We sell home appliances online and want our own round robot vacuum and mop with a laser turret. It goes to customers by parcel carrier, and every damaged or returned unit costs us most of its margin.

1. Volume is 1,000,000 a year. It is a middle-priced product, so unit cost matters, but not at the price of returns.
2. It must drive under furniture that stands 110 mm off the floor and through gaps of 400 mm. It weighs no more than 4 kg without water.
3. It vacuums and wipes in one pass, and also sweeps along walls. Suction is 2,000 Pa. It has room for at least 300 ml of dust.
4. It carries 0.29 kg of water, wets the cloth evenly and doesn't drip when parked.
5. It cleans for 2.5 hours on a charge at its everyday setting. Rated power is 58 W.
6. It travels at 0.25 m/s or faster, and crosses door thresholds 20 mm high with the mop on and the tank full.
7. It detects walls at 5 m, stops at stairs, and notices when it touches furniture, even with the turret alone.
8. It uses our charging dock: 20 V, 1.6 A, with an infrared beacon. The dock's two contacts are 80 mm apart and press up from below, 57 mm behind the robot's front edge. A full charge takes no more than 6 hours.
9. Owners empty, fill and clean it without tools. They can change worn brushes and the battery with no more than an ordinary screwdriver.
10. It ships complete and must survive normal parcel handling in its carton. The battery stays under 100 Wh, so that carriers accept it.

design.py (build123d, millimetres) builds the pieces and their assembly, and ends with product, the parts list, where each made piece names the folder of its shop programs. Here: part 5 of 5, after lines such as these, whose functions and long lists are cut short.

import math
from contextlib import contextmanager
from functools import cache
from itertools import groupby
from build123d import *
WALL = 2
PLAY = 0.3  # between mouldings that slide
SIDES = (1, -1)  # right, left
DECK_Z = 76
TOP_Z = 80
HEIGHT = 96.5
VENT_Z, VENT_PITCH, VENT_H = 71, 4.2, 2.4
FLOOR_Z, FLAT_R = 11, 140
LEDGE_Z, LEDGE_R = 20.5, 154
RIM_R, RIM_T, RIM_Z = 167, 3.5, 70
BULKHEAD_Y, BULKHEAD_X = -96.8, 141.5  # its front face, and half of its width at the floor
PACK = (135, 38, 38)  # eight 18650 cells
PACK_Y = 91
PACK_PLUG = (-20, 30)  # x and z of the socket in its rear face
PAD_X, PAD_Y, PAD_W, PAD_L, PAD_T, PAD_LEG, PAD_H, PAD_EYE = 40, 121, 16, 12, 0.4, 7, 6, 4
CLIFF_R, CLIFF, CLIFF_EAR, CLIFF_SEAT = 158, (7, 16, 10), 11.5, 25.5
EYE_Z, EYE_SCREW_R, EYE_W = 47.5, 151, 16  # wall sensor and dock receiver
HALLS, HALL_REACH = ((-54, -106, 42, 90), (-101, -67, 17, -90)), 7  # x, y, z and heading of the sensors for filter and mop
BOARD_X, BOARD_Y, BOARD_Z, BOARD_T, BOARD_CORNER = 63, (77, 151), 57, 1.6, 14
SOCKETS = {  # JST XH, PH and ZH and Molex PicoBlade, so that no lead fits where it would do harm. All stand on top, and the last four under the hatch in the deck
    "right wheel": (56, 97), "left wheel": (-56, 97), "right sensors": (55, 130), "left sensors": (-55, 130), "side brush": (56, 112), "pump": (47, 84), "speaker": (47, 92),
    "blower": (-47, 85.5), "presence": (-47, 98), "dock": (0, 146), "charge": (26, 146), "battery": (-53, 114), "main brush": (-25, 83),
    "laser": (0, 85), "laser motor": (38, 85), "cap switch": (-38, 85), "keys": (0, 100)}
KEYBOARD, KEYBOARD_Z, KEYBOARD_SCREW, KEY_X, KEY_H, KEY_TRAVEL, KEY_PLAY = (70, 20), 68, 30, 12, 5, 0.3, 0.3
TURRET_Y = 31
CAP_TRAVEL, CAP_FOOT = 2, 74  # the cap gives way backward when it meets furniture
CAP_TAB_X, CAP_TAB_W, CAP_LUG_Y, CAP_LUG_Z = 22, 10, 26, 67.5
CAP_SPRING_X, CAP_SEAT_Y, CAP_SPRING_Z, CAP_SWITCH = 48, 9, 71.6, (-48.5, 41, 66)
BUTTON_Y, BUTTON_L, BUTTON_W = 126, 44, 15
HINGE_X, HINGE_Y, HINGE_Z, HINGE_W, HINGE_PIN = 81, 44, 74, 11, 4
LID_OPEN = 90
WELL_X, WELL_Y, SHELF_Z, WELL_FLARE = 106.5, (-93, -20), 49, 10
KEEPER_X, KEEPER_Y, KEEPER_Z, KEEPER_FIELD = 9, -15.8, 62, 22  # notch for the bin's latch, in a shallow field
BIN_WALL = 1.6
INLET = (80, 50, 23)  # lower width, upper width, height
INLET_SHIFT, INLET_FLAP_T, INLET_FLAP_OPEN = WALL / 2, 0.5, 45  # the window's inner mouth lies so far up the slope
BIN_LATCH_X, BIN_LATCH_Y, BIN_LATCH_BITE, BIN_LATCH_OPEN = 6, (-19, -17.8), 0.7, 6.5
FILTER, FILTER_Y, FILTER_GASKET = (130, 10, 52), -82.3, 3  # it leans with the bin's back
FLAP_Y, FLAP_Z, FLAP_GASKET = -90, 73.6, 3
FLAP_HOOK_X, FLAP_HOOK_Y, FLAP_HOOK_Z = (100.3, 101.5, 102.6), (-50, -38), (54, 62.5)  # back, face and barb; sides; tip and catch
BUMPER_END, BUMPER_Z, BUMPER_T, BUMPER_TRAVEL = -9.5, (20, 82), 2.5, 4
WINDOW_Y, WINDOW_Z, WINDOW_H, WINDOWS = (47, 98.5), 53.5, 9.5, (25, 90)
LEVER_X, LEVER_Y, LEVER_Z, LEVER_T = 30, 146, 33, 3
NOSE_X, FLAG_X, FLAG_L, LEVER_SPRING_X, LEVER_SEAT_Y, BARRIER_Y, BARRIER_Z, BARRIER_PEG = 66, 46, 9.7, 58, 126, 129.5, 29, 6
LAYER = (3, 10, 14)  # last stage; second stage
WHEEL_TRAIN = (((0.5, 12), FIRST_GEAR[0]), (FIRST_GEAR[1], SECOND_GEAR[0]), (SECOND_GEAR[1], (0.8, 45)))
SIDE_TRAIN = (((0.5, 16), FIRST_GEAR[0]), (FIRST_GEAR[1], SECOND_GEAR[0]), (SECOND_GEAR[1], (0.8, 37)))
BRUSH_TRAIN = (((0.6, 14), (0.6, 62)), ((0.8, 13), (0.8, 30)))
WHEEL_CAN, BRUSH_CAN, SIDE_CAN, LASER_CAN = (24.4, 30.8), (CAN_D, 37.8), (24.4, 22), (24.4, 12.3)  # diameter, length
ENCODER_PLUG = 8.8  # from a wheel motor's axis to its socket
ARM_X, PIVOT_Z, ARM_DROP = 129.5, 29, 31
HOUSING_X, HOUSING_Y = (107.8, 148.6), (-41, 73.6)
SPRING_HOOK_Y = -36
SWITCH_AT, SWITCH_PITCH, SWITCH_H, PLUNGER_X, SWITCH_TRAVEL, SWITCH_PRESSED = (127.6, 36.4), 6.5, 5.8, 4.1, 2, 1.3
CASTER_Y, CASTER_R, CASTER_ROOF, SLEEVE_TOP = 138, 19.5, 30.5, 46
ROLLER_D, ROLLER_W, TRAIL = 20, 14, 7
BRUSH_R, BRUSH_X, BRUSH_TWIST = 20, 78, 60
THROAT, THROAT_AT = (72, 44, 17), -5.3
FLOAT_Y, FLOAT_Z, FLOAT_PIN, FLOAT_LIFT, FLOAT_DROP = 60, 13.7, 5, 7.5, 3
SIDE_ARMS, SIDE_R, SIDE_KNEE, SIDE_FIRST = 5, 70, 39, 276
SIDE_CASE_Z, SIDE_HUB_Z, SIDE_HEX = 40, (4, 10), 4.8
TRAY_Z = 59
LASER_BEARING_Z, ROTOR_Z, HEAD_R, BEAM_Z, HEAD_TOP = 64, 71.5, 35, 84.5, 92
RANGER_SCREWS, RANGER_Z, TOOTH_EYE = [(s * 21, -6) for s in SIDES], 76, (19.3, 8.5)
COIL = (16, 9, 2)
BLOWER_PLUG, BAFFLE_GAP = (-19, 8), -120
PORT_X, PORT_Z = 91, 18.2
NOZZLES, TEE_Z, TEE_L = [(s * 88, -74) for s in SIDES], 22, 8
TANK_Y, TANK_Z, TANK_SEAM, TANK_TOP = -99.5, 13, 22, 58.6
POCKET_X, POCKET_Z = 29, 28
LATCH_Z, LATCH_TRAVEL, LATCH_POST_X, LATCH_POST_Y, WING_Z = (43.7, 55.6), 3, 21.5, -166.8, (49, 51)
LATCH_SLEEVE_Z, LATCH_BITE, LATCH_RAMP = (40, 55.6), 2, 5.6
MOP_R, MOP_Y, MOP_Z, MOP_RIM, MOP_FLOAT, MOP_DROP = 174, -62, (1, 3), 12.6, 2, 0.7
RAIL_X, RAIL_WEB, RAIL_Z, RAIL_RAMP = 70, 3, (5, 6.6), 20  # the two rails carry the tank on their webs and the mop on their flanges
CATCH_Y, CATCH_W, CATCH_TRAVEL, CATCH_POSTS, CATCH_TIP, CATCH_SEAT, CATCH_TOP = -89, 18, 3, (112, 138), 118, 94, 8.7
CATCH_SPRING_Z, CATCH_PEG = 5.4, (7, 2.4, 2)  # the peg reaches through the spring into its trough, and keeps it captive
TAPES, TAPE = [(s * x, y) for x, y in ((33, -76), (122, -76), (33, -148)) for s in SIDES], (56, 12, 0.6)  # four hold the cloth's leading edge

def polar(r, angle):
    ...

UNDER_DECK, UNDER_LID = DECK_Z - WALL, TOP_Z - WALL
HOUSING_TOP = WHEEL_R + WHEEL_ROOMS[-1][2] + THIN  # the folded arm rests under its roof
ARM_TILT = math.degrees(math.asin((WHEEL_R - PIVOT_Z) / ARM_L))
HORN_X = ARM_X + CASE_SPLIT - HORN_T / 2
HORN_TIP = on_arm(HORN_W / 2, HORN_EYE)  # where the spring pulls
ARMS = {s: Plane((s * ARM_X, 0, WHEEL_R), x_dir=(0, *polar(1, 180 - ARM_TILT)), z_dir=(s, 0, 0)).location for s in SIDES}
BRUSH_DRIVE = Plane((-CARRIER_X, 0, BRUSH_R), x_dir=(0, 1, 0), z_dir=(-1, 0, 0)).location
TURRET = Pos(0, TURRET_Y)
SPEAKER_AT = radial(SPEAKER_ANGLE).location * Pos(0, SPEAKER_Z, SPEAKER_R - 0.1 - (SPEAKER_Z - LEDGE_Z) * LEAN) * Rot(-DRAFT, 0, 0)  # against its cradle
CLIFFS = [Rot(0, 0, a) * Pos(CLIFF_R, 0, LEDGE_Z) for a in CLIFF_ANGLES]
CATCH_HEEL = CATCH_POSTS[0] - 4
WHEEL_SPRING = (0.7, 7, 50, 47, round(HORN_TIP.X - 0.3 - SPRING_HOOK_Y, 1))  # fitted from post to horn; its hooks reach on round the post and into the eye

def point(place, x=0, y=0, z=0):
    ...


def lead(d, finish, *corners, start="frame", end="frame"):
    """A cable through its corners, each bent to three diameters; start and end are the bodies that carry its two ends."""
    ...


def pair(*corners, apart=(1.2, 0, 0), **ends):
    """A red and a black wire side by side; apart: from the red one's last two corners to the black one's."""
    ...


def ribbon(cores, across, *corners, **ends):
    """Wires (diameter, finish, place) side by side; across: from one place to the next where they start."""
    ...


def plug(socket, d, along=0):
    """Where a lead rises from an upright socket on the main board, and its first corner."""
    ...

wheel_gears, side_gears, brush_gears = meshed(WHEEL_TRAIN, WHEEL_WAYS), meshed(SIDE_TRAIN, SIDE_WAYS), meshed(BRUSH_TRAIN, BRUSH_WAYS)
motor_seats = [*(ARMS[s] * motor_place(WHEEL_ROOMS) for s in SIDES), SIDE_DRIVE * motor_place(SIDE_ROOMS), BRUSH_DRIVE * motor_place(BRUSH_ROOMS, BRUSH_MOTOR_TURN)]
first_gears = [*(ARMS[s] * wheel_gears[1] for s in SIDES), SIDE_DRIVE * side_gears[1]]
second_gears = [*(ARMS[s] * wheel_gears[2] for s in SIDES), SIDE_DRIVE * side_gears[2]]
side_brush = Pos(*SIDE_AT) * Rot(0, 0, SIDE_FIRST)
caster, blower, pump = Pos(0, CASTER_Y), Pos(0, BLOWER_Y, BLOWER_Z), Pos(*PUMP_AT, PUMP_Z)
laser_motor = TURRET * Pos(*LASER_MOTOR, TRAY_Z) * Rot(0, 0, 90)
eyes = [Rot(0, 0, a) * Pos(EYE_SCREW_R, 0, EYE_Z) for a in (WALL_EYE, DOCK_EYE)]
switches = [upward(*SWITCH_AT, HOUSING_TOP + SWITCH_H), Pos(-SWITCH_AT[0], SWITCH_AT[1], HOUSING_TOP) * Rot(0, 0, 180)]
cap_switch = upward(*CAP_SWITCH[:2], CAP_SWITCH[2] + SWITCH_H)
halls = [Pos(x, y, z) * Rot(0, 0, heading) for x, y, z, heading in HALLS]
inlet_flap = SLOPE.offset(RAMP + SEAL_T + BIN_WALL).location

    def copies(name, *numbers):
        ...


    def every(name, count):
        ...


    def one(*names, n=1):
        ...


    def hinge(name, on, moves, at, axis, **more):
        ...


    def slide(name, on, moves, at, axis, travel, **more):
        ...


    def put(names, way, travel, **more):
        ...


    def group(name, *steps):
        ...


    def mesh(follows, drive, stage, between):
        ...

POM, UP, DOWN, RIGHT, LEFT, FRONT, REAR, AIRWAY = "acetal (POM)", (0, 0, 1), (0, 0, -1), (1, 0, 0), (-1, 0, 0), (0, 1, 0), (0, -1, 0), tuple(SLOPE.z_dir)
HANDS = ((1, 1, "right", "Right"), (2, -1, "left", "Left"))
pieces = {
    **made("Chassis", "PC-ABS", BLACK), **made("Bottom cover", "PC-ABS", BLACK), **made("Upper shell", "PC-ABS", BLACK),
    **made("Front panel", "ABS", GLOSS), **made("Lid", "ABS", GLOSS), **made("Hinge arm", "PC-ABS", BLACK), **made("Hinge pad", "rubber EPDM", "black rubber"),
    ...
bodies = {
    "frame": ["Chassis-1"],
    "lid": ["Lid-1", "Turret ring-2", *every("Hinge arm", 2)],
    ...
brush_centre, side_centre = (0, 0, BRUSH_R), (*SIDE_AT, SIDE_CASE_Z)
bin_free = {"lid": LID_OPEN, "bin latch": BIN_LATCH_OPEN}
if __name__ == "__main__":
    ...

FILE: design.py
    joints = [
        hinge("lid", "frame", "lid", (0, HINGE_Y, HINGE_Z), LEFT, range=[0, LID_OPEN], holds_by=one("Hinge pad", "Hinge arm")),
        slide("button", "frame", "button", (0, BUTTON_Y, TOP_Z), DOWN, [-KEY_PLAY, KEY_TRAVEL], holds_by=["Key-1", "Key plunger-1"]),  # it rocks onto one key or the other
        slide("bumper", "frame", "bumper", (0, RIM_R, LEDGE_Z), REAR, [0, BUMPER_TRAVEL]),
        slide("turret cap", "frame", "cap", point(TURRET, z=CAP_FOOT), REAR, [0, CAP_TRAVEL]),
        slide("cap switch", "frame", "cap switch", point(cap_switch, PLUNGER_X, -5, SWITCH_H / 2), REAR, [0, SWITCH_TRAVEL]),
        hinge("caster swivel", "frame", "caster", point(caster, z=CASTER_ROOF), UP),
        hinge("caster roller", "caster", "roller", (0, CASTER_Y - TRAIL, ROLLER_D / 2), RIGHT),
        hinge("brush float", "frame", "carrier", (0, FLOAT_Y, FLOAT_Z), LEFT, range=[-FLOAT_DROP, FLOAT_LIFT], holds_by="load", lifted=True),
        hinge("main brush", "carrier", "main brush", brush_centre, LEFT),  # it throws dirt back over the scraper
        hinge("brush gear", "carrier", "brush gear", point(BRUSH_DRIVE * brush_gears[1], z=LAYER[1]), LEFT),
        hinge("brush rotor", "carrier", "brush rotor", point(motor_seats[3]), LEFT),
        hinge("side brush", "frame", "side brush", side_centre, UP),
        hinge("side second gear", "frame", "side second gear", point(second_gears[2], z=LAYER[1]), UP),
        hinge("side first gear", "frame", "side first gear", point(first_gears[2], z=LAYER[1]), UP),
        hinge("side rotor", "frame", "side rotor", point(motor_seats[2]), UP),
        hinge("laser head", "frame", "laser head", point(TURRET, z=ROTOR_Z), UP),
        hinge("laser motor", "frame", "laser motor", point(laser_motor), UP),
        hinge("blower", "frame", "impeller", point(blower, z=17), UP),
        hinge("pump", "frame", "pump rotor", point(pump, z=6), UP),
        slide("bin", "frame", "bin", (0, -60, SHELF_Z), UP, [0, 70], comes_out=True, holds_by="hand", after=bin_free),
        hinge("flap", "bin", "flap", (0, FLAP_Y, FLAP_Z), RIGHT, range=[0, 180], holds_by="hand", after={**bin_free, "bin": 70, "right hook": 6, "left hook": 6}),
        slide("filter", "bin", "filter", (0, FILTER_Y, SHELF_Z), UP, [0, 60], comes_out=True, holds_by="hand", after={**bin_free, "bin": 70, "flap": 180}),
        slide("tank", "frame", "tank", (0, TANK_Y, TANK_SEAM), REAR, [0, 80], comes_out=True, after={"tank latch": LATCH_TRAVEL}),
        slide("tank latch", "tank", "latch", (0, LATCH_POST_Y, WING_Z[0]), DOWN, [0, LATCH_TRAVEL]),
        slide("mop float", "frame", "mop", (0, CATCH_Y, RAIL_Z[1]), UP, [-MOP_DROP, MOP_FLOAT], holds_by="load", lifted=True),  # with its catches pressed it also slides off backward
    ]
    couples = [
        mesh("brush gear", "main brush", BRUSH_TRAIN[1], one("Brush gear", "Brush drive gear")), mesh("brush rotor", "brush gear", BRUSH_TRAIN[0], one("Brush pinion", "Brush gear")),
        mesh("side second gear", "side brush", SIDE_TRAIN[2], ["Second gear-3", "Side gear-1"]), mesh("side first gear", "side second gear", SIDE_TRAIN[1], one("First gear", "Second gear", n=3)),
        mesh("side rotor", "side first gear", SIDE_TRAIN[0], ["Side pinion-1", "First gear-3"]),
        {"follows": "laser motor", "drive": "laser head", "between": one("Laser pulley", "Laser rotor"), "belt": "Laser belt-1"},
    ]
    drives = [
        {"joint": "main brush", "by": one("Brush motor", "Brush motor rotor"), "rated": 0.05, "peak": 0.1, "speed": 8100},
        {"joint": "side brush", "by": one("Side motor", "Side motor rotor"), "rated": 0.03, "peak": 0.08, "speed": 1800},
        {"joint": "laser head", "by": one("Laser motor", "Laser motor rotor"), "rated": 0.003, "peak": 0.012, "speed": 1800},
        {"joint": "blower", "by": one("Blower", "Blower impeller"), "rated": 0.009, "peak": 0.015, "speed": 144000},
        {"joint": "pump", "by": one("Pump", "Pump rotor"), "rated": 0.02, "peak": 0.05, "speed": 360},
    ]
    stops = [
        {"joint": "lid", "at": 0, "between": one("Lid", "Upper shell")}, {"joint": "lid", "at": LID_OPEN, "between": one("Hinge arm", "Front panel")},
        {"joint": "button", "at": -KEY_PLAY, "between": one("Button", "Front panel")}, {"joint": "button", "at": KEY_TRAVEL, "between": one("Key plunger", "Key")},
        *({"joint": "bumper", "at": at, "between": one("Bumper strip", "Chassis")} for at in (0, BUMPER_TRAVEL)),
        *({"joint": "turret cap", "at": at, "between": one("Turret cover", "Upper shell")} for at in (0, CAP_TRAVEL)),
        {"joint": "brush float", "at": -FLOAT_DROP, "between": one("Brush carrier", "Bottom cover")}, {"joint": "brush float", "at": FLOAT_LIFT, "between": one("Brush carrier", "Upper shell")},
        {"joint": "tank latch", "at": 0, "between": one("Tank latch", "Latch screw")}, {"joint": "tank latch", "at": LATCH_TRAVEL, "between": one("Tank latch", "Tank top")},
        *({"joint": "mop float", "at": at, "between": one("Mop plate", "Chassis")} for at in (-MOP_DROP, MOP_FLOAT)),
    ]
    joins = [
        *([c, "Upper shell-1", "glue"] for c in ("Inlet seal-1", *every("Air gasket", 2), *every("Hinge pad", 2))),
        ["Rear trim-1", "Upper shell-1", "glue"], ["Front trim-1", "Bumper-1", "glue"], ["Front panel-1", "Upper shell-1", "snap"],
        ["Turret ring-1", "Front panel-1", "glue"], ["Turret ring-2", "Lid-1", "glue"],
        *([c, "Lid-1", "weld"] for c in every("Hinge arm", 2)), *([c, "Bumper-1", "glue"] for c in every("Window", 2)),
        *([c, "Button board-1", "solder"] for c in every("Key", 2)),
        *([c, "Chassis-1", "glue"] for c in (*every("Charging pad", 2), *one("Tee nozzle", "Drip nozzle", "Spigot", "Intake duct", "Loudspeaker"))),
        ["Side bush-1", "Side case-1", "press"], ["Side bush-2", "Side case cover-1", "press"],
        ["Caster stem-1", "Caster fork-1", "press"], ["Caster axle-1", "Caster fork-1", "press"], ["Caster clip-1", "Caster stem-1", "snap"], ["Caster bush-1", "Chassis-1", "snap"],
        *([f"Gear pin-{n}", c, "press"] for n in (5, 6) for c in one("Side case", "Side case cover")), *(["Gear pin-7", c, "press"] for c in one("Brush case", "Brush case cover")),
        [*one("Laser pulley", "Laser motor rotor"), "press"],
        [*one("Drive bearing outer ring", "Brush case"), "press"], [*one("Drive bearing inner ring", "Brush drive gear"), "press"],
        [*one("Idle bearing outer ring", "Bearing cap"), "press"], [*one("Idle bearing inner ring", "Brush pin"), "press"], [*one("Brush pin", "Brush idle end"), "press"],
        *([c, "Brush core-1", "glue"] for c in one("Brush drive end", "Brush idle end")),
        [*one("Brush guard", "Brush carrier"), "snap"], [*one("Scraper", "Brush guard"), "snap"], [*one("Bellows", "Brush carrier"), "snap"],
        [*one("Side brush", "Side brush hub"), "overmould"],
        [*one("Laser bearing inner ring", "Laser base"), "glue"], [*one("Laser bearing outer ring", "Laser rotor"), "glue"],
        ["Power coil-1", "Laser base-1", "glue"], ["Power coil-2", "Laser rotor-1", "glue"],
        *([c, "Bin-1", "glue"] for c in one("Filter gasket", "Flap gasket", "Inlet flap")), *([c, "Bin flap-1", "glue"] for c in every("Flap pin", 2)),
        [*one("Tank top", "Tank tray"), "weld"], [*one("Fill plug", "Tank top"), "snap"], [*one("Tank valve", "Tank tray"), "press"],
        *([c, "Mop plate-1", "glue"] for c in ("Mop magnet-1", *every("Hook tape", len(TAPES)))),
        *(["Mop cloth-1", c, "sew"] for c in every("Hook tape", len(TAPES))),  # hook and loop
    ]
    springs, followers, benches = [], [{"joint": "cap switch", "between": one("Cap switch plunger", "Turret cover"), "toward": -1}], []
    latch_root, flap_root = KEEPER_Z + PLAY + BIN_WALL, THROAT_AT + INLET[2] / 2 + 1
    limbs = [{"name": "brush arm", "of": "Side brush-1", "box": [[14, -3, -1], [SIDE_R + 1, 3, SIDE_HUB_Z[1]]],  # the dropping wheel bends it aside
              "at": point(side_brush, 14, 0, SIDE_HUB_Z[1] - 2), "axis": list(DOWN), "range": [0, 25]},
             {"name": "bin latch", "of": "Bin-1", "box": [[-BIN_LATCH_X - 0.2, BIN_LATCH_Y[0] - 0.2, latch_root + 0.1], [BIN_LATCH_X + 0.2, KEEPER_Y, UNDER_LID]],
              "at": [0, sum(BIN_LATCH_Y) / 2, latch_root], "axis": list(RIGHT), "range": [0, BIN_LATCH_OPEN]},
             {"name": "inlet flap", "of": "Inlet flap-1", "box": [[-INLET[0], -INLET[2], -0.1], [INLET[0], flap_root, INLET_FLAP_T + 0.1]],
              "at": point(inlet_flap, 0, flap_root, INLET_FLAP_T / 2), "axis": list(LEFT), "range": [0, INLET_FLAP_OPEN]}]
    for n, s, side, Side in HANDS:
        out, back, bent = (s, 0, 0), (-s, 0, 0), {"brush arm": 25} if s > 0 else {}
        case, cover, housing, catch = one(f"{Side} arm", f"{Side} arm cover", f"{Side} housing", f"{Side} catch")
        pins, motor_screws_, arm_screws = copies("Gear pin", 2 * n - 1, 2 * n), copies("Motor screw", 2 * n - 1, 2 * n), copies("Arm screw", 3 * n - 2, 3 * n - 1, 3 * n)
        inner, outer = (copies(f"Axle bearing {which} ring", 2 * n - 1, 2 * n) for which in ("inner", "outer"))
        bodies |= {
            f"{side} arm": [case, cover, f"Wheel motor-{n}", *pins, *motor_screws_, *arm_screws, *outer],
            f"{side} wheel": [*one("Wheel hub", "Tyre", "Axle", "Wheel gear", "Axle clip", n=n), *inner],
            f"{side} second gear": [f"Second gear-{n}"], f"{side} first gear": [f"First gear-{n}"], f"{side} rotor": one("Wheel motor rotor", "Wheel pinion", n=n),
            f"{side} lever": [f"Bumper lever-{n}"], f"{side} catch": [catch], f"{side} switch": [f"Drop switch plunger-{n}"],
        }
        joints += [
            hinge(f"{side} arm", "frame", f"{side} arm", point(motor_seats[n - 1]), RIGHT, range=[0, ARM_DROP], lifted=True, after=bent),
            hinge(f"{side} wheel", f"{side} arm", f"{side} wheel", point(ARMS[s]), LEFT),
            hinge(f"{side} second gear", f"{side} arm", f"{side} second gear", point(second_gears[n - 1], z=LAYER[1]), LEFT),
            hinge(f"{side} first gear", f"{side} arm", f"{side} first gear", point(first_gears[n - 1], z=LAYER[1]), LEFT),
            hinge(f"{side} rotor", f"{side} arm", f"{side} rotor", point(motor_seats[n - 1]), LEFT),
            hinge(f"{side} lever", "frame", f"{side} lever", (s * LEVER_X, LEVER_Y, LEVER_Z), (0, 0, -s), range=[0, 8]),
            slide(f"{side} catch", "mop", f"{side} catch", (s * CATCH_POSTS[0], CATCH_Y, CATCH_TOP), back, [0, CATCH_TRAVEL]),
            slide(f"{side} switch", "frame", f"{side} switch", point(switches[n - 1], PLUNGER_X, -5, SWITCH_H / 2), REAR, [0, SWITCH_TRAVEL]),
        ]
        couples += [mesh(f"{side} second gear", f"{side} wheel", WHEEL_TRAIN[2], one("Second gear", "Wheel gear", n=n)),
                    mesh(f"{side} first gear", f"{side} second gear", WHEEL_TRAIN[1], one("First gear", "Second gear", n=n)),
                    mesh(f"{side} rotor", f"{side} first gear", WHEEL_TRAIN[0], one("Wheel pinion", "First gear", n=n))]
        drives.append({"joint": f"{side} wheel", "by": one("Wheel motor", "Wheel motor rotor", n=n), "rated": 0.25, "peak": 0.7, "speed": 490})
        stops += [*({"joint": f"{side} arm", "at": at, "between": [case, housing]} for at in (0, ARM_DROP)),
                  *({"joint": f"{side} catch", "at": at, "between": [catch, "Mop plate-1"]} for at in (0, CATCH_TRAVEL))]
        followers += [{"joint": f"{side} lever", "between": [f"Bumper lever-{n}", "Bumper-1"], "toward": -1}, {"joint": f"{side} switch", "between": [f"Drop switch plunger-{n}", case], "toward": -1}]
        (hook_back, _, barb), hook_tip = FLAP_HOOK_X, FLAP_HOOK_Z[0]
        x0, x1 = sorted((s * (hook_back - 0.4), s * (barb + 0.2)))
        limbs.append({"name": f"{side} hook", "of": "Bin flap-1", "box": [[x0, FLAP_HOOK_Y[0] - 0.2, hook_tip - 0.5], [x1, FLAP_HOOK_Y[1] + 0.2, FLAP_Z - 0.2]],
                      "at": [s * (hook_back + 0.5), sum(FLAP_HOOK_Y) / 2, FLAP_Z], "axis": [0, s, 0], "range": [0, 6]})
        lever_z = LEVER_Z + LEVER_T / 2
        springs += [
            {"copy": f"Wheel spring-{n}", "from": ["frame", [s * HORN_X, SPRING_HOOK_Y, HORN_TIP.Y]], "to": [f"{side} arm", [s * HORN_X, SPRING_HOOK_Y + WHEEL_SPRING[-1], HORN_TIP.Y]]},
            {"copy": f"Turret spring-{n}", "from": ["frame", [s * CAP_SPRING_X, CAP_SEAT_Y, CAP_SPRING_Z]], "to": ["cap", [s * CAP_SPRING_X, CAP_LUG_Y, CAP_SPRING_Z]]},
            {"copy": f"Lever spring-{n}", "from": ["frame", [s * LEVER_SPRING_X, LEVER_SEAT_Y, lever_z]], "to": [f"{side} lever", [s * LEVER_SPRING_X, LEVER_Y - 2.5, lever_z]]},
            {"copy": f"Latch spring-{n}", "from": ["tank", [s * LATCH_POST_X, LATCH_POST_Y, POCKET_Z]], "to": ["latch", [s * LATCH_POST_X, LATCH_POST_Y, LATCH_SLEEVE_Z[0]]]},
            {"copy": f"Catch spring-{n}", "from": ["mop", [s * CATCH_SEAT, CATCH_Y, CATCH_SPRING_Z]], "to": [f"{side} catch", [s * CATCH_HEEL, CATCH_Y, CATCH_SPRING_Z]]},
        ]
        joins += [*([pin, c, "press"] for pin in pins for c in (case, cover)), *([c, case, "press"] for c in outer),
                  *([c, f"Axle-{n}", "press"] for c in inner),  # a push fit, shut in between gear and hub
                  [*one("Wheel hub", "Axle", n=n), "press"], [*one("Axle clip", "Axle", n=n), "snap"], [*one("Tyre", "Wheel hub", n=n), "overmould"]]
        benches += [
            group(f"{side} wheel", {"put": [f"Wheel hub-{n}"]}, {"put": [f"Tyre-{n}"], "in_place": "poured"},  # moulded over it
                  put([f"Axle-{n}"], back, 40)),
            group(f"{side} drive", {"put": [case]}, put([inner[1], outer[1]], back, 20), put(one("Wheel motor", "Wheel motor rotor", "Wheel pinion", n=n), back, 40),
                  put(motor_screws_, out, 20), put(pins, out, 20), put([f"First gear-{n}"], out, 20),
                  put([f"@{side} wheel"], back, 40),  # a sleeve backs the inner ring through the other bearing's empty seat
                  put([inner[0], outer[0]], out, 20), put([f"Wheel gear-{n}"], out, 20),  # that bearing is pressed on both rings, with the axle's head on the anvil
                  put([f"Axle clip-{n}"], (0, *polar(1, 180 - ARM_TILT)), 35), put([f"Second gear-{n}"], out, 20), put([cover], out, 20), put(arm_screws, out, 20)),
        ]

    order = [
        *benches,
        group("side cover", {"put": ["Side case cover-1"]}, put(["Side bush-2"], UP, 15)),
        group("side drive", {"put": ["Side case-1"]}, put(["Side bush-1"], DOWN, 20), put(one("Side motor", "Side motor rotor", "Side pinion"), UP, 20), put(copies("Motor screw", 5, 6), DOWN, 20), put(copies("Gear pin", 5, 6), DOWN, 20),
              put(["First gear-3"], DOWN, 20), put(["Side gear-1"], DOWN, 20), put(["Second gear-3"], DOWN, 20), put(["@side cover"], DOWN, 30)),
        group("side brush", {"put": ["Side brush hub-1"]}, {"put": ["Side brush-1"], "in_place": "poured"}),  # moulded over it
        group("brush drive", {"put": ["Brush case-1"]}, put(one("Drive bearing inner ring", "Drive bearing outer ring"), LEFT, 20), put(one("Brush motor", "Brush motor rotor", "Brush pinion"), RIGHT, 20),
              put(copies("Motor screw", 7, 8), LEFT, 20), put(["Gear pin-7"], LEFT, 20), put(["Brush drive gear-1"], LEFT, 20),
              put(["Brush gear-1"], LEFT, 20), put(["Brush case cover-1"], LEFT, 20)),
        group("brush cap", {"put": ["Bearing cap-1"]}, put(one("Idle bearing inner ring", "Idle bearing outer ring"), LEFT, 10)),
        group("main brush", {"put": ["Brush core-1"]}, put(["Brush sleeve-1"], LEFT, 85), put(["Brush sleeve-2"], RIGHT, 85),
              *(put([f"Bristle row-{n}"], LEFT if n < 4 else RIGHT, 85, lead=BRUSH_X * 360 / BRUSH_TWIST, at=list(brush_centre)) for n in range(1, 7)),
              put(["Brush drive end-1"], LEFT, 10), put(["Brush idle end-1"], RIGHT, 10), put(["Brush pin-1"], RIGHT, 15), put(["@brush cap"], RIGHT, 10)),
        group("guard", {"put": ["Brush guard-1"]}, put(["Scraper-1"], DOWN, 10)),
        group("brush module", {"put": ["Brush carrier-1"]}, put(["Bellows-1"], AIRWAY, 20), put(["@main brush"], DOWN, 45),
              put(["@brush drive"], LEFT, 50), put(every("Brush case screw", 3), LEFT, 20), put(["@guard"], DOWN, 15)),
        group("caster", {"put": ["Caster fork-1"]}, put(["Caster stem-1"], DOWN, 40), put(["Caster roller-1"], DOWN, 25), put(["Caster axle-1"], RIGHT, 35),
              put(["Caster bush-1"], UP, 30), put(["Caster clip-1"], LEFT, 10)),
        group("laser head", {"put": ["Laser rotor-1"]}, put(one("Laser bearing inner ring", "Laser bearing outer ring"), DOWN, 15), put(["Power coil-2"], UP, 25),
              put(["Ranging module-1"], UP, 20), put(every("Ranger screw", 2), UP, 20), put(["Laser hood-1"], UP, 20), put(every("Hood screw", 2), UP, 15)),
        group("laser", {"put": ["Laser base-1"]}, put(["Power coil-1"], UP, 10), put(one("Laser motor", "Laser motor rotor"), DOWN, 15), put(every("Laser motor screw", 2), UP, 10),
              put(["Laser pulley-1"], UP, 10), put(["@laser head"], UP, 15), {"put": ["Laser belt-1"], "in_place": "wound"}),  # stretched over both pulleys
        group("keys", {"put": ["Button board-1"]}, put(one("Key", "Key plunger"), UP, 10), put(one("Key", "Key plunger", n=2), UP, 10)),
        group("shell", {"put": ["Upper shell-1"]}, put(["Rear trim-1"], UP, 10), put(["Inlet seal-1"], UP, 50), {"put": ["Air gasket-1"], "path": [[0, 5, 0], [0, 0, 55]]},
              {"put": ["Air gasket-2"], "path": [[0, -5, 0], [0, 0, -40]]}, put(every("Hinge pad", 2), DOWN, 10), put(["@keys"], DOWN, 20), put(every("Button board screw", 2), DOWN, 20)),
        group("bumper", {"put": ["Bumper-1"]}, put(["Front trim-1"], UP, 10), *(put([f"Window-{n}"], (*polar(-1, a), 0), 30) for n, a in enumerate(WINDOWS, 1))),
        group("lid", {"put": ["Lid-1"]}, put(["Turret ring-2"], UP, 10), put(every("Hinge arm", 2), DOWN, 10)),
        group("panel", {"put": ["Front panel-1"]}, put(["Turret ring-1"], UP, 10)),
        group("bin", {"put": ["Bin-1"]}, {"put": ["Inlet flap-1"], "path": [[0, -8, 8], [0, 0, 35]]}, {"put": ["Filter gasket-1"], "path": [[0, 5, 0], [0, 0, 60]]}, put(one("Filter", "Filter magnet"), UP, 65), put(["Flap gasket-1"], UP, 15),
              put(["Bin flap-1"], UP, 25), put(["Flap pin-1"], RIGHT, 12), put(["Flap pin-2"], LEFT, 12)),
        group("tank", {"put": ["Tank tray-1"]}, put(["Tank valve-1"], FRONT, 15), put(["Tank top-1"], UP, 15), put(every("Latch spring", 2), UP, 40), put(["Tank latch-1"], UP, 25),
              put(every("Latch screw", 2), UP, 20), put(["Fill plug-1"], UP, 30)),
        group("mop", {"put": ["Mop plate-1"]}, put(one("Right catch", "Left catch"), UP, 20), put(every("Catch screw", 2), UP, 15), put(every("Catch spring", 2), UP, 15),
              put(every("Mop spring", 2), UP, 10), put(every("Mop spring screw", 2), UP, 10), put(["Mop magnet-1"], UP, 15), put(every("Hook tape", len(TAPES)), DOWN, 10), put(["Mop cloth-1"], DOWN, 10)),
    ]
    line = [
        {"put": ["Chassis-1"]}, put(["Counterweight-1"], UP, 60), put(every("Weight screw", 2), UP, 50),
        put(every("Cliff sensor", 6), UP, 60), put(every("Cliff sensor screw", 6), UP, 50),
        put(every("Charging pad", 2), DOWN, 15), {"put": ["Spigot-1"], "path": [[0, 14, 0], [0, 0, 60]]}, put(one("Tee nozzle", "Drip nozzle"), UP, 70),
        put(["@caster"], DOWN, 50), put(every("Hall sensor", 2), UP, 60), put(every("Hall sensor screw", 2), UP, 60),
        put(every("Light barrier", 2), UP, 50), put(every("Barrier screw", 2), UP, 50), put(every("Bumper lever", 2), UP, 50), put(every("Lever screw", 2), UP, 50), put(every("Lever spring", 2), UP, 50),
        put(["@right drive"], UP, 80), put(["@left drive"], UP, 80), put(one("Right housing", "Left housing"), UP, 50), put(every("Housing screw", 6), UP, 50),
        *(put(one("Drop switch", "Drop switch plunger", n=n), UP, 20) for n in (1, 2)), put(every("Switch screw", 4), UP, 20), put(every("Wheel spring", 2), UP, 20),
        put(["@side drive"], UP, 70), put(every("Side drive screw", 3), UP, 50),
        put(one("Wall sensor", "Dock receiver"), UP, 30), put(every("Sensor screw", 2), UP, 30), put(["Loudspeaker-1"], UP, 40),
        put(["Intake duct-1"], UP, 50), put(["Blower seat-1"], UP, 35), put(one("Blower", "Blower impeller"), UP, 35), put(every("Blower screw", 3), UP, 40),
        put(one("Pump", "Pump rotor"), UP, 50), put(every("Pump screw", 2), UP, 50),
        put(["Main board-1"], UP, 20), put(every("Board screw", 4), UP, 20),
        put(["@shell"], UP, 70), put(every("Shell screw", 8), DOWN, 70),
        put(["@laser"], UP, 40), put(every("Laser screw", 4), UP, 40), put(one("Cap switch", "Cap switch plunger"), UP, 20), put(every("Cap switch screw", 2), UP, 20),
        put(["Turret cover-1"], UP, 30), put(every("Turret spring", 2), UP, 15), put(["@bin"], UP, 70), put(["Turret plate-1"], UP, 30), put(every("Turret screw", 4), UP, 15),
        put(["@bumper"], FRONT, 60), put(["Bumper strip-1"], DOWN, 20), put(every("Strip screw", 8), DOWN, 20),
        put(["Button-1"], UP, 10), put(["@lid"], UP, 45), put(["@panel"], UP, 30), put(every("Panel screw", 4), DOWN, 70),
        put(["@brush module"], DOWN, 60), put(["Battery-1"], DOWN, 45), put(["Bottom cover-1"], DOWN, 15), put(every("Cover screw", 4), DOWN, 15),
        put(["Felt ring-1"], DOWN, 15), put(["@side brush"], DOWN, 15), put(["Side brush screw-1"], DOWN, 15),
    ]
    order += [
        group("body", *line),
        group("body with tank", {"put": ["@tank"]}, put(["@body"], FRONT, 90, aside={"Tank latch-1": [0, 0, -LATCH_TRAVEL]})),
        {"put": ["@mop"]}, put(["@body with tank"], FRONT, 130, aside={"Right catch-1": [-CATCH_TRAVEL, 0, 0], "Left catch-1": [CATCH_TRAVEL, 0, 0]}),
    ]

    # Rails. Pack: 14.4 V, 5.5 A at most, with its own protection, fuse and thermistor. A P-channel switch parts it from all loads: the first key closes that, and the controller holds it.
    #   Dock: 20 V, 1.6 A, through the two pads to a BQ24650 (1.5 A, 16.8 V, the pack's thermistor), and through a diode to both step-downs, so that a flat robot wakes on it.
    #   14.4 V: on a DRV8870 each, the wheel motors (0.4 A, limited to 1.2), the brush motor (0.8 A, limited to 2.2) and the side brush motor (0.15 A, limited to 0.33);
    #           the blower (2 A) with its own driver, speed input and tacho output. Each has its own lead and socket.
    #           The controller holds the blower to 1 A while the wheels climb, and slows the main brush at full suction.
    #   5 V, 3 A step-down: pump (0.2 A), turret motor (0.1 A) and the laser's power coil (0.2 A) on MOSFETs; the speaker's amplifier. The laser's third core takes its data to the Linux module.
    #   3.3 V, 3 A step-down: Linux module, motion controller and gyroscope; encoders and drop switches on the wheel sockets; cliff and wall sensors and light barriers on the two sensor sockets;
    #           both Hall sensors on one socket; dock receiver, cap switch and keys on a socket each. All go to inputs of the motion controller.
    #   Stop: either key, a wheel that has dropped 28 mm, a missing filter, or a motor that stays at its current limit makes the controller cut the drives; the pump runs only with the mop on. There are no brakes.
    # The leads of keys, laser, turret motor and cap switch are plugged through the hatch in the deck; those of pack and brush hang in the brush bay, with slack to be plugged from below.
    SLEEVE, POWER, SIGNAL, HOSE = "black rubber", "red rubber", "grey rubber", "white rubber"
    STOUT, FINE, BORE = 2.4, 1.3, 3  # diameters; the hose is 2 x 3 silicone
    UNDER_TRAY, LANE_X, LANE_Z, UNDER_WELL, OVER_BOARD = TRAY_Z - 5, HOUSING_X[0] - 11, HOUSING_TOP + 6, SHELF_Z - 7, plug("dock", FINE)[1][2]

    def lane(s, k):
        """Round the tower, along the inner side of the wheel housing, and down under the bin's well."""
        x = s * (LANE_X + 3 * k)
        return (s * 72, 83 + 3 * k, OVER_BOARD), (x, 80 + 3 * k, LANE_Z), (x, 8, LANE_Z), (x, -22, UNDER_WELL)

    def into_tray(socket, y, z):
        """From a socket under the hatch, back through its slit and down."""
        x = SOCKETS[socket][0]
        return *plug(socket, FINE), (x, y, OVER_BOARD), (x, y, z)

    (side_plus, side_minus), (turret_plus, turret_minus) = ([point(at, s * d / 3, 0, -length - 2) for s in SIDES] for at, (d, length) in ((motor_seats[2], SIDE_CAN), (laser_motor, LASER_CAN)))
    fan_plug, brush_plug = point(blower, BLOWER_PLUG[0] - 3, BLOWER_PLUG[1], 19), point(motor_seats[3], z=-BRUSH_CAN[1] - 5.5)
    filter_hall, mop_hall = (point(at, HALL_REACH, 0, 3.5) for at in halls)
    (pack_x, pack_z), pack_y, pack_top, brush_x = PACK_PLUG, SOCKETS["battery"][1], plug("battery", 2.4)[1][2], SOCKETS["main brush"][0]
    keys_z, dock_y, coil_y, charge = KEYBOARD_Z + BOARD_T + 1.5, RIM_R - 7, TURRET_Y + 6, SOCKETS["charge"]
    inlet, outlet = point(pump, -13, 4.2, 7), point(pump, -13, -4.2, 7)
    (drip_x, drip_y), drip_z = NOZZLES[0], FLOOR_Z + WALL + 5
    THREE = [(1.1, POWER, -1), (1.1, SLEEVE, 0), (1.1, SIGNAL, 1)]
    PACK_CORES = [(FINE, finish, k) for k, finish in enumerate((POWER, POWER, SIGNAL, SLEEVE, SLEEVE), -2)]  # AWG 22, one to each 3 A contact of the JST XH plug
    cables = [
        *ribbon(PACK_CORES, (FINE, 0, 0), (pack_x, PACK_Y - PACK[1] / 2 + 1.4, pack_z), (pack_x, 52, pack_z), (20, 52, pack_z), (20, 52, 44), (-44, 52, 44), (-44, 64, UNDER_TRAY),
                (-44, pack_y, UNDER_TRAY), (-72, pack_y, UNDER_TRAY), (-72, pack_y, pack_top), *plug("battery", 2.4)[::-1]),
        *ribbon([(1.1, POWER, -1), (1.1, SLEEVE, 1)], (1, 0, 0), *plug("main brush", FINE), (brush_x, BOARD_Y[0] - 1.5, OVER_BOARD), (brush_x, BOARD_Y[0] - 1.5, UNDER_TRAY), (brush_x, 68, UNDER_TRAY),
                (-18, 58, 49.5), (10, 40, 49.5), (10, *brush_plug[1:]), brush_plug, end="carrier"),
        *pair(plug("side brush", FINE)[0], (*SOCKETS["side brush"], 70.5), (70, 112, 70.5), (*side_plus[:2], 68.5), side_plus, apart=Vector(side_minus) - Vector(side_plus)),

        lead(STOUT, SLEEVE, *plug("blower", STOUT), (-72, 84, 71.4), *lane(-1, 0)[1:], (-LANE_X, -52, UNDER_WELL - 3), (BAFFLE_GAP, -62, UNDER_WELL - 3), (BAFFLE_GAP, -86, 65.4), (BAFFLE_GAP, -110, 65.4), (-90, *fan_plug[1:]), fan_plug),
        lead(FINE, SIGNAL, *plug("presence", FINE, -1), *lane(-1, 1), (*mop_hall[:2], UNDER_WELL), mop_hall),
        lead(FINE, SIGNAL, *plug("presence", FINE, 1), *lane(-1, 2), (-LANE_X - 6, -46, UNDER_WELL), (BAFFLE_GAP, -54, UNDER_WELL), (BAFFLE_GAP, -82, 69), (BAFFLE_GAP, -103, 69),
             (-66, -103, 69), (*filter_hall[:2], 62), filter_hall),
        *pair(*plug("pump", FINE), *lane(1, 0), (LANE_X, -54, UNDER_WELL), (120, -60, UNDER_WELL), point(pump, -2, 14, 41), point(pump, -2, 0, 41), point(pump, -2, 0, 36), apart=(4, 0, 0)),
        *pair(*plug("speaker", FINE), *lane(1, 1), (LANE_X + 3, -50, UNDER_WELL), (135, -54, UNDER_WELL), point(SPEAKER_AT, 0, 9, -12), point(SPEAKER_AT, 0, 9, -3), apart=(1.2, 2.7, 0)),
        *ribbon(THREE, (1.5, 0, 0), *into_tray("laser", 66, UNDER_TRAY), (0, coil_y, UNDER_TRAY), (0, coil_y, ROTOR_Z - 0.5 - COIL[2])),
        *ribbon(THREE, (1.5, 0, 0), (0, coil_y, ROTOR_Z + COIL[2]), (0, coil_y, RANGER_Z), start="laser head", end="laser head"),
        *pair(*into_tray("laser motor", 65, 39), (*turret_plus[:2], 39), turret_plus, apart=Vector(turret_minus) - Vector(turret_plus)),
        *(lead(1.1, finish, *(Vector(*corner) + Vector(-k, 0, 0) for corner in (*plug("cap switch", FINE), (-38, 70, OVER_BOARD), (-38.5, 56, TRAY_Z + 3 + k), (-38.5, CAP_SWITCH[1] - 4.3, TRAY_Z + 3 + k))),
               point(cap_switch, x, 4.3, 10), point(cap_switch, x, 4.3, 3.4)) for k, x, finish in ((-1, -5.08, POWER), (1, 0, SLEEVE))),
        *ribbon([(0.9, finish, k) for k, finish in enumerate((POWER, SLEEVE, SIGNAL, SIGNAL, SIGNAL), -2)], (1, 0, 0), plug("keys", FINE)[0], (*SOCKETS["keys"], 69), (0, 92, 69), (0, 92, DECK_Z), (0, 104, DECK_Z),
                (0, 110, keys_z), (0, BUTTON_Y - KEYBOARD[1] / 2 + 1, keys_z)),
        lead(FINE, SIGNAL, *plug("dock", FINE), (0, dock_y, 68), (0, dock_y, EYE_Z + 12)),
        lead(FINE, SIGNAL, *plug("right sensors", FINE, -5), (66, 106, OVER_BOARD), (108, 98, EYE_Z + 6), point(eyes[0], -6, 9, 6), point(eyes[0], 7, 7.9, 6)),
        lead(BORE, HOSE, (PORT_X, BULKHEAD_Y + 5, PORT_Z), (PORT_X, inlet[1], PORT_Z), (PORT_X, *inlet[1:]), inlet),
        lead(BORE, HOSE, outlet, (106, *outlet[1:]), (drip_x, outlet[1], TEE_Z), (drip_x, drip_y - TEE_L + 2, TEE_Z)),
        lead(BORE, HOSE, (drip_x, drip_y + TEE_L - 2, TEE_Z), (drip_x, -44, TEE_Z), (-drip_x, -44, TEE_Z), (-drip_x, drip_y, TEE_Z + 10), (-drip_x, drip_y, drip_z)),
    ]
    for n, s, side, _ in HANDS:
        motor_plug, rear, outer, inner = point(motor_seats[n - 1], 0, ENCODER_PLUG - 1, -WHEEL_CAN[1] - 5.9), *CLIFFS[::s][:3]
        eye_x, over_pad, rise_x = s * (PAD_X - PAD_W / 2 + PAD_T / 2), 45 - 2 * s, 12 - s
        cables += [
            lead(STOUT, SLEEVE, *plug(f"{side} wheel", STOUT, 2), (s * 71, 96, 71.4), (s * 71, 80, 56), (s * 71, 63.5, 56), (s * 71, 64, motor_plug[2]), motor_plug, end=f"{side} arm"),
            *(lead(1.1, finish, *plug(f"{side} wheel", FINE, -4 + k), (s * (105 + k), 93 + k, 66), (s * (105 + k), SWITCH_AT[1] - 4, 66 + k), point(switches[n - 1], x, 4, SWITCH_H / 2)[:2] + [66 + k],
                   point(switches[n - 1], x, 4, SWITCH_H / 2)) for k, x, finish in ((0, -5.08, POWER), (1.5, 0, SLEEVE))),
            lead(FINE, SIGNAL, *plug(f"{side} sensors", FINE, -3), (s * 70, 108, OVER_BOARD), (s * 112, 98, OVER_BOARD), (s * 126, 68, HOUSING_TOP + 3), (s * 145, 64, HOUSING_TOP + 3),
                 (*point(outer)[:2], HOUSING_TOP + 3), point(outer, z=CLIFF[2])),
            lead(FINE, SIGNAL, *plug(f"{side} sensors", FINE, 2), *lane(s, 3), (s * (LANE_X + 9), HOUSING_Y[0] - 3, UNDER_WELL), (*point(rear)[:2], UNDER_WELL), point(rear, z=CLIFF[2])),
            lead(FINE, SIGNAL, *plug(f"{side} sensors", FINE, 4), (*point(inner, y=-s * 14)[:2], 68), point(inner, 0, -s * 14, CLIFF[2] - 0.5), point(inner, 0, -s * 5, CLIFF[2] - 0.5)),
            lead(FINE, SIGNAL, *plug(f"{side} sensors", FINE), (s * 66.5, 128, OVER_BOARD), (s * 66.5, 128, 46), (s * (FLAG_X + 3.8), BARRIER_Y - 1, 46), (s * (FLAG_X + 3.8), BARRIER_Y - 1, BARRIER_Z + 1.2)),
            lead(FINE, POWER if s > 0 else SLEEVE, (eye_x, PAD_Y, FLOOR_Z + PAD_H), (eye_x, PAD_Y, over_pad), (22, 129, over_pad), (22, 148, over_pad), (rise_x, 155, over_pad), (rise_x, 155, OVER_BOARD),
                 (charge[0] - s, charge[1], OVER_BOARD), (charge[0] - s, *plug("charge", FINE)[0][1:])),
        ]

    product = {
        "name": "Robot vacuum and mop with laser turret",
        "yearly": 1000000,
        "pieces": pieces, "bodies": bodies, "joins": joins, "joints": joints, "stops": stops, "couples": couples, "followers": followers,
        "drives": drives, "springs": springs, "cables": cables, "order": order, "limbs": limbs,
        "tools": [{"on": "Tank tray-1", "at": [0, -130, 33], "payload_kg": 0.29}],  # a full tank
        "bends": [*(["Bellows-1", c] for c in one("Upper shell", "Bin", "Inlet seal", "Inlet flap")), *([c, "Tank tray-1"] for c in every("Mop spring", 2))],
        "rolls": {"along": list(FRONT), "wheels": [["right wheel", "Tyre-1"], ["left wheel", "Tyre-2"], ["caster roller", "Caster roller-1"]]},
        "show": [
            {"move": {"roll": 200, "laser head": 720, "side brush": 720, "main brush": 1080, "blower": 1440, "pump": 360}, "seconds": 2, "steady": True},
            {"move": {"bumper": BUMPER_TRAVEL, "turret cap": CAP_TRAVEL, "brush float": FLOAT_LIFT, "laser head": 840, "side brush": 840}, "seconds": 0.3, "steady": True},
            {"move": {"roll": 120, "bumper": 0, "turret cap": 0, "brush float": 0, "laser head": 1080, "side brush": 1080, "main brush": 1440}, "seconds": 0.8},
            {"move": {**bin_free, "tank latch": LATCH_TRAVEL}, "seconds": 1},
            {"move": {"bin": 70, "tank": 60}, "seconds": 1.2},
        ],
        "spec": {"size": [353, 353, HEIGHT], "grams": 3500, "volts": 14.4, "watts": 58, "run_hours": 2.5,
                 "flows": [{"of": "air", "bar": 0.02, "in": [0, -24, 12], "out": [0, -70, 40], "open": {"inlet flap": INLET_FLAP_OPEN}, "bore": 6},  # from the floor to the filter
                           {"of": "air", "bar": 0.02, "in": [0, -88, 36], "out": [*polar(172, 232), VENT_Z - VENT_PITCH], "bore": 2},  # from the filter to the vents
                           {"of": "water", "bar": 0.01, "in": [100, -120, 30], "out": [PORT_X, BULKHEAD_Y + 5, PORT_Z], "bore": 0.8}]},  # from the tank to the pump's hose
    }
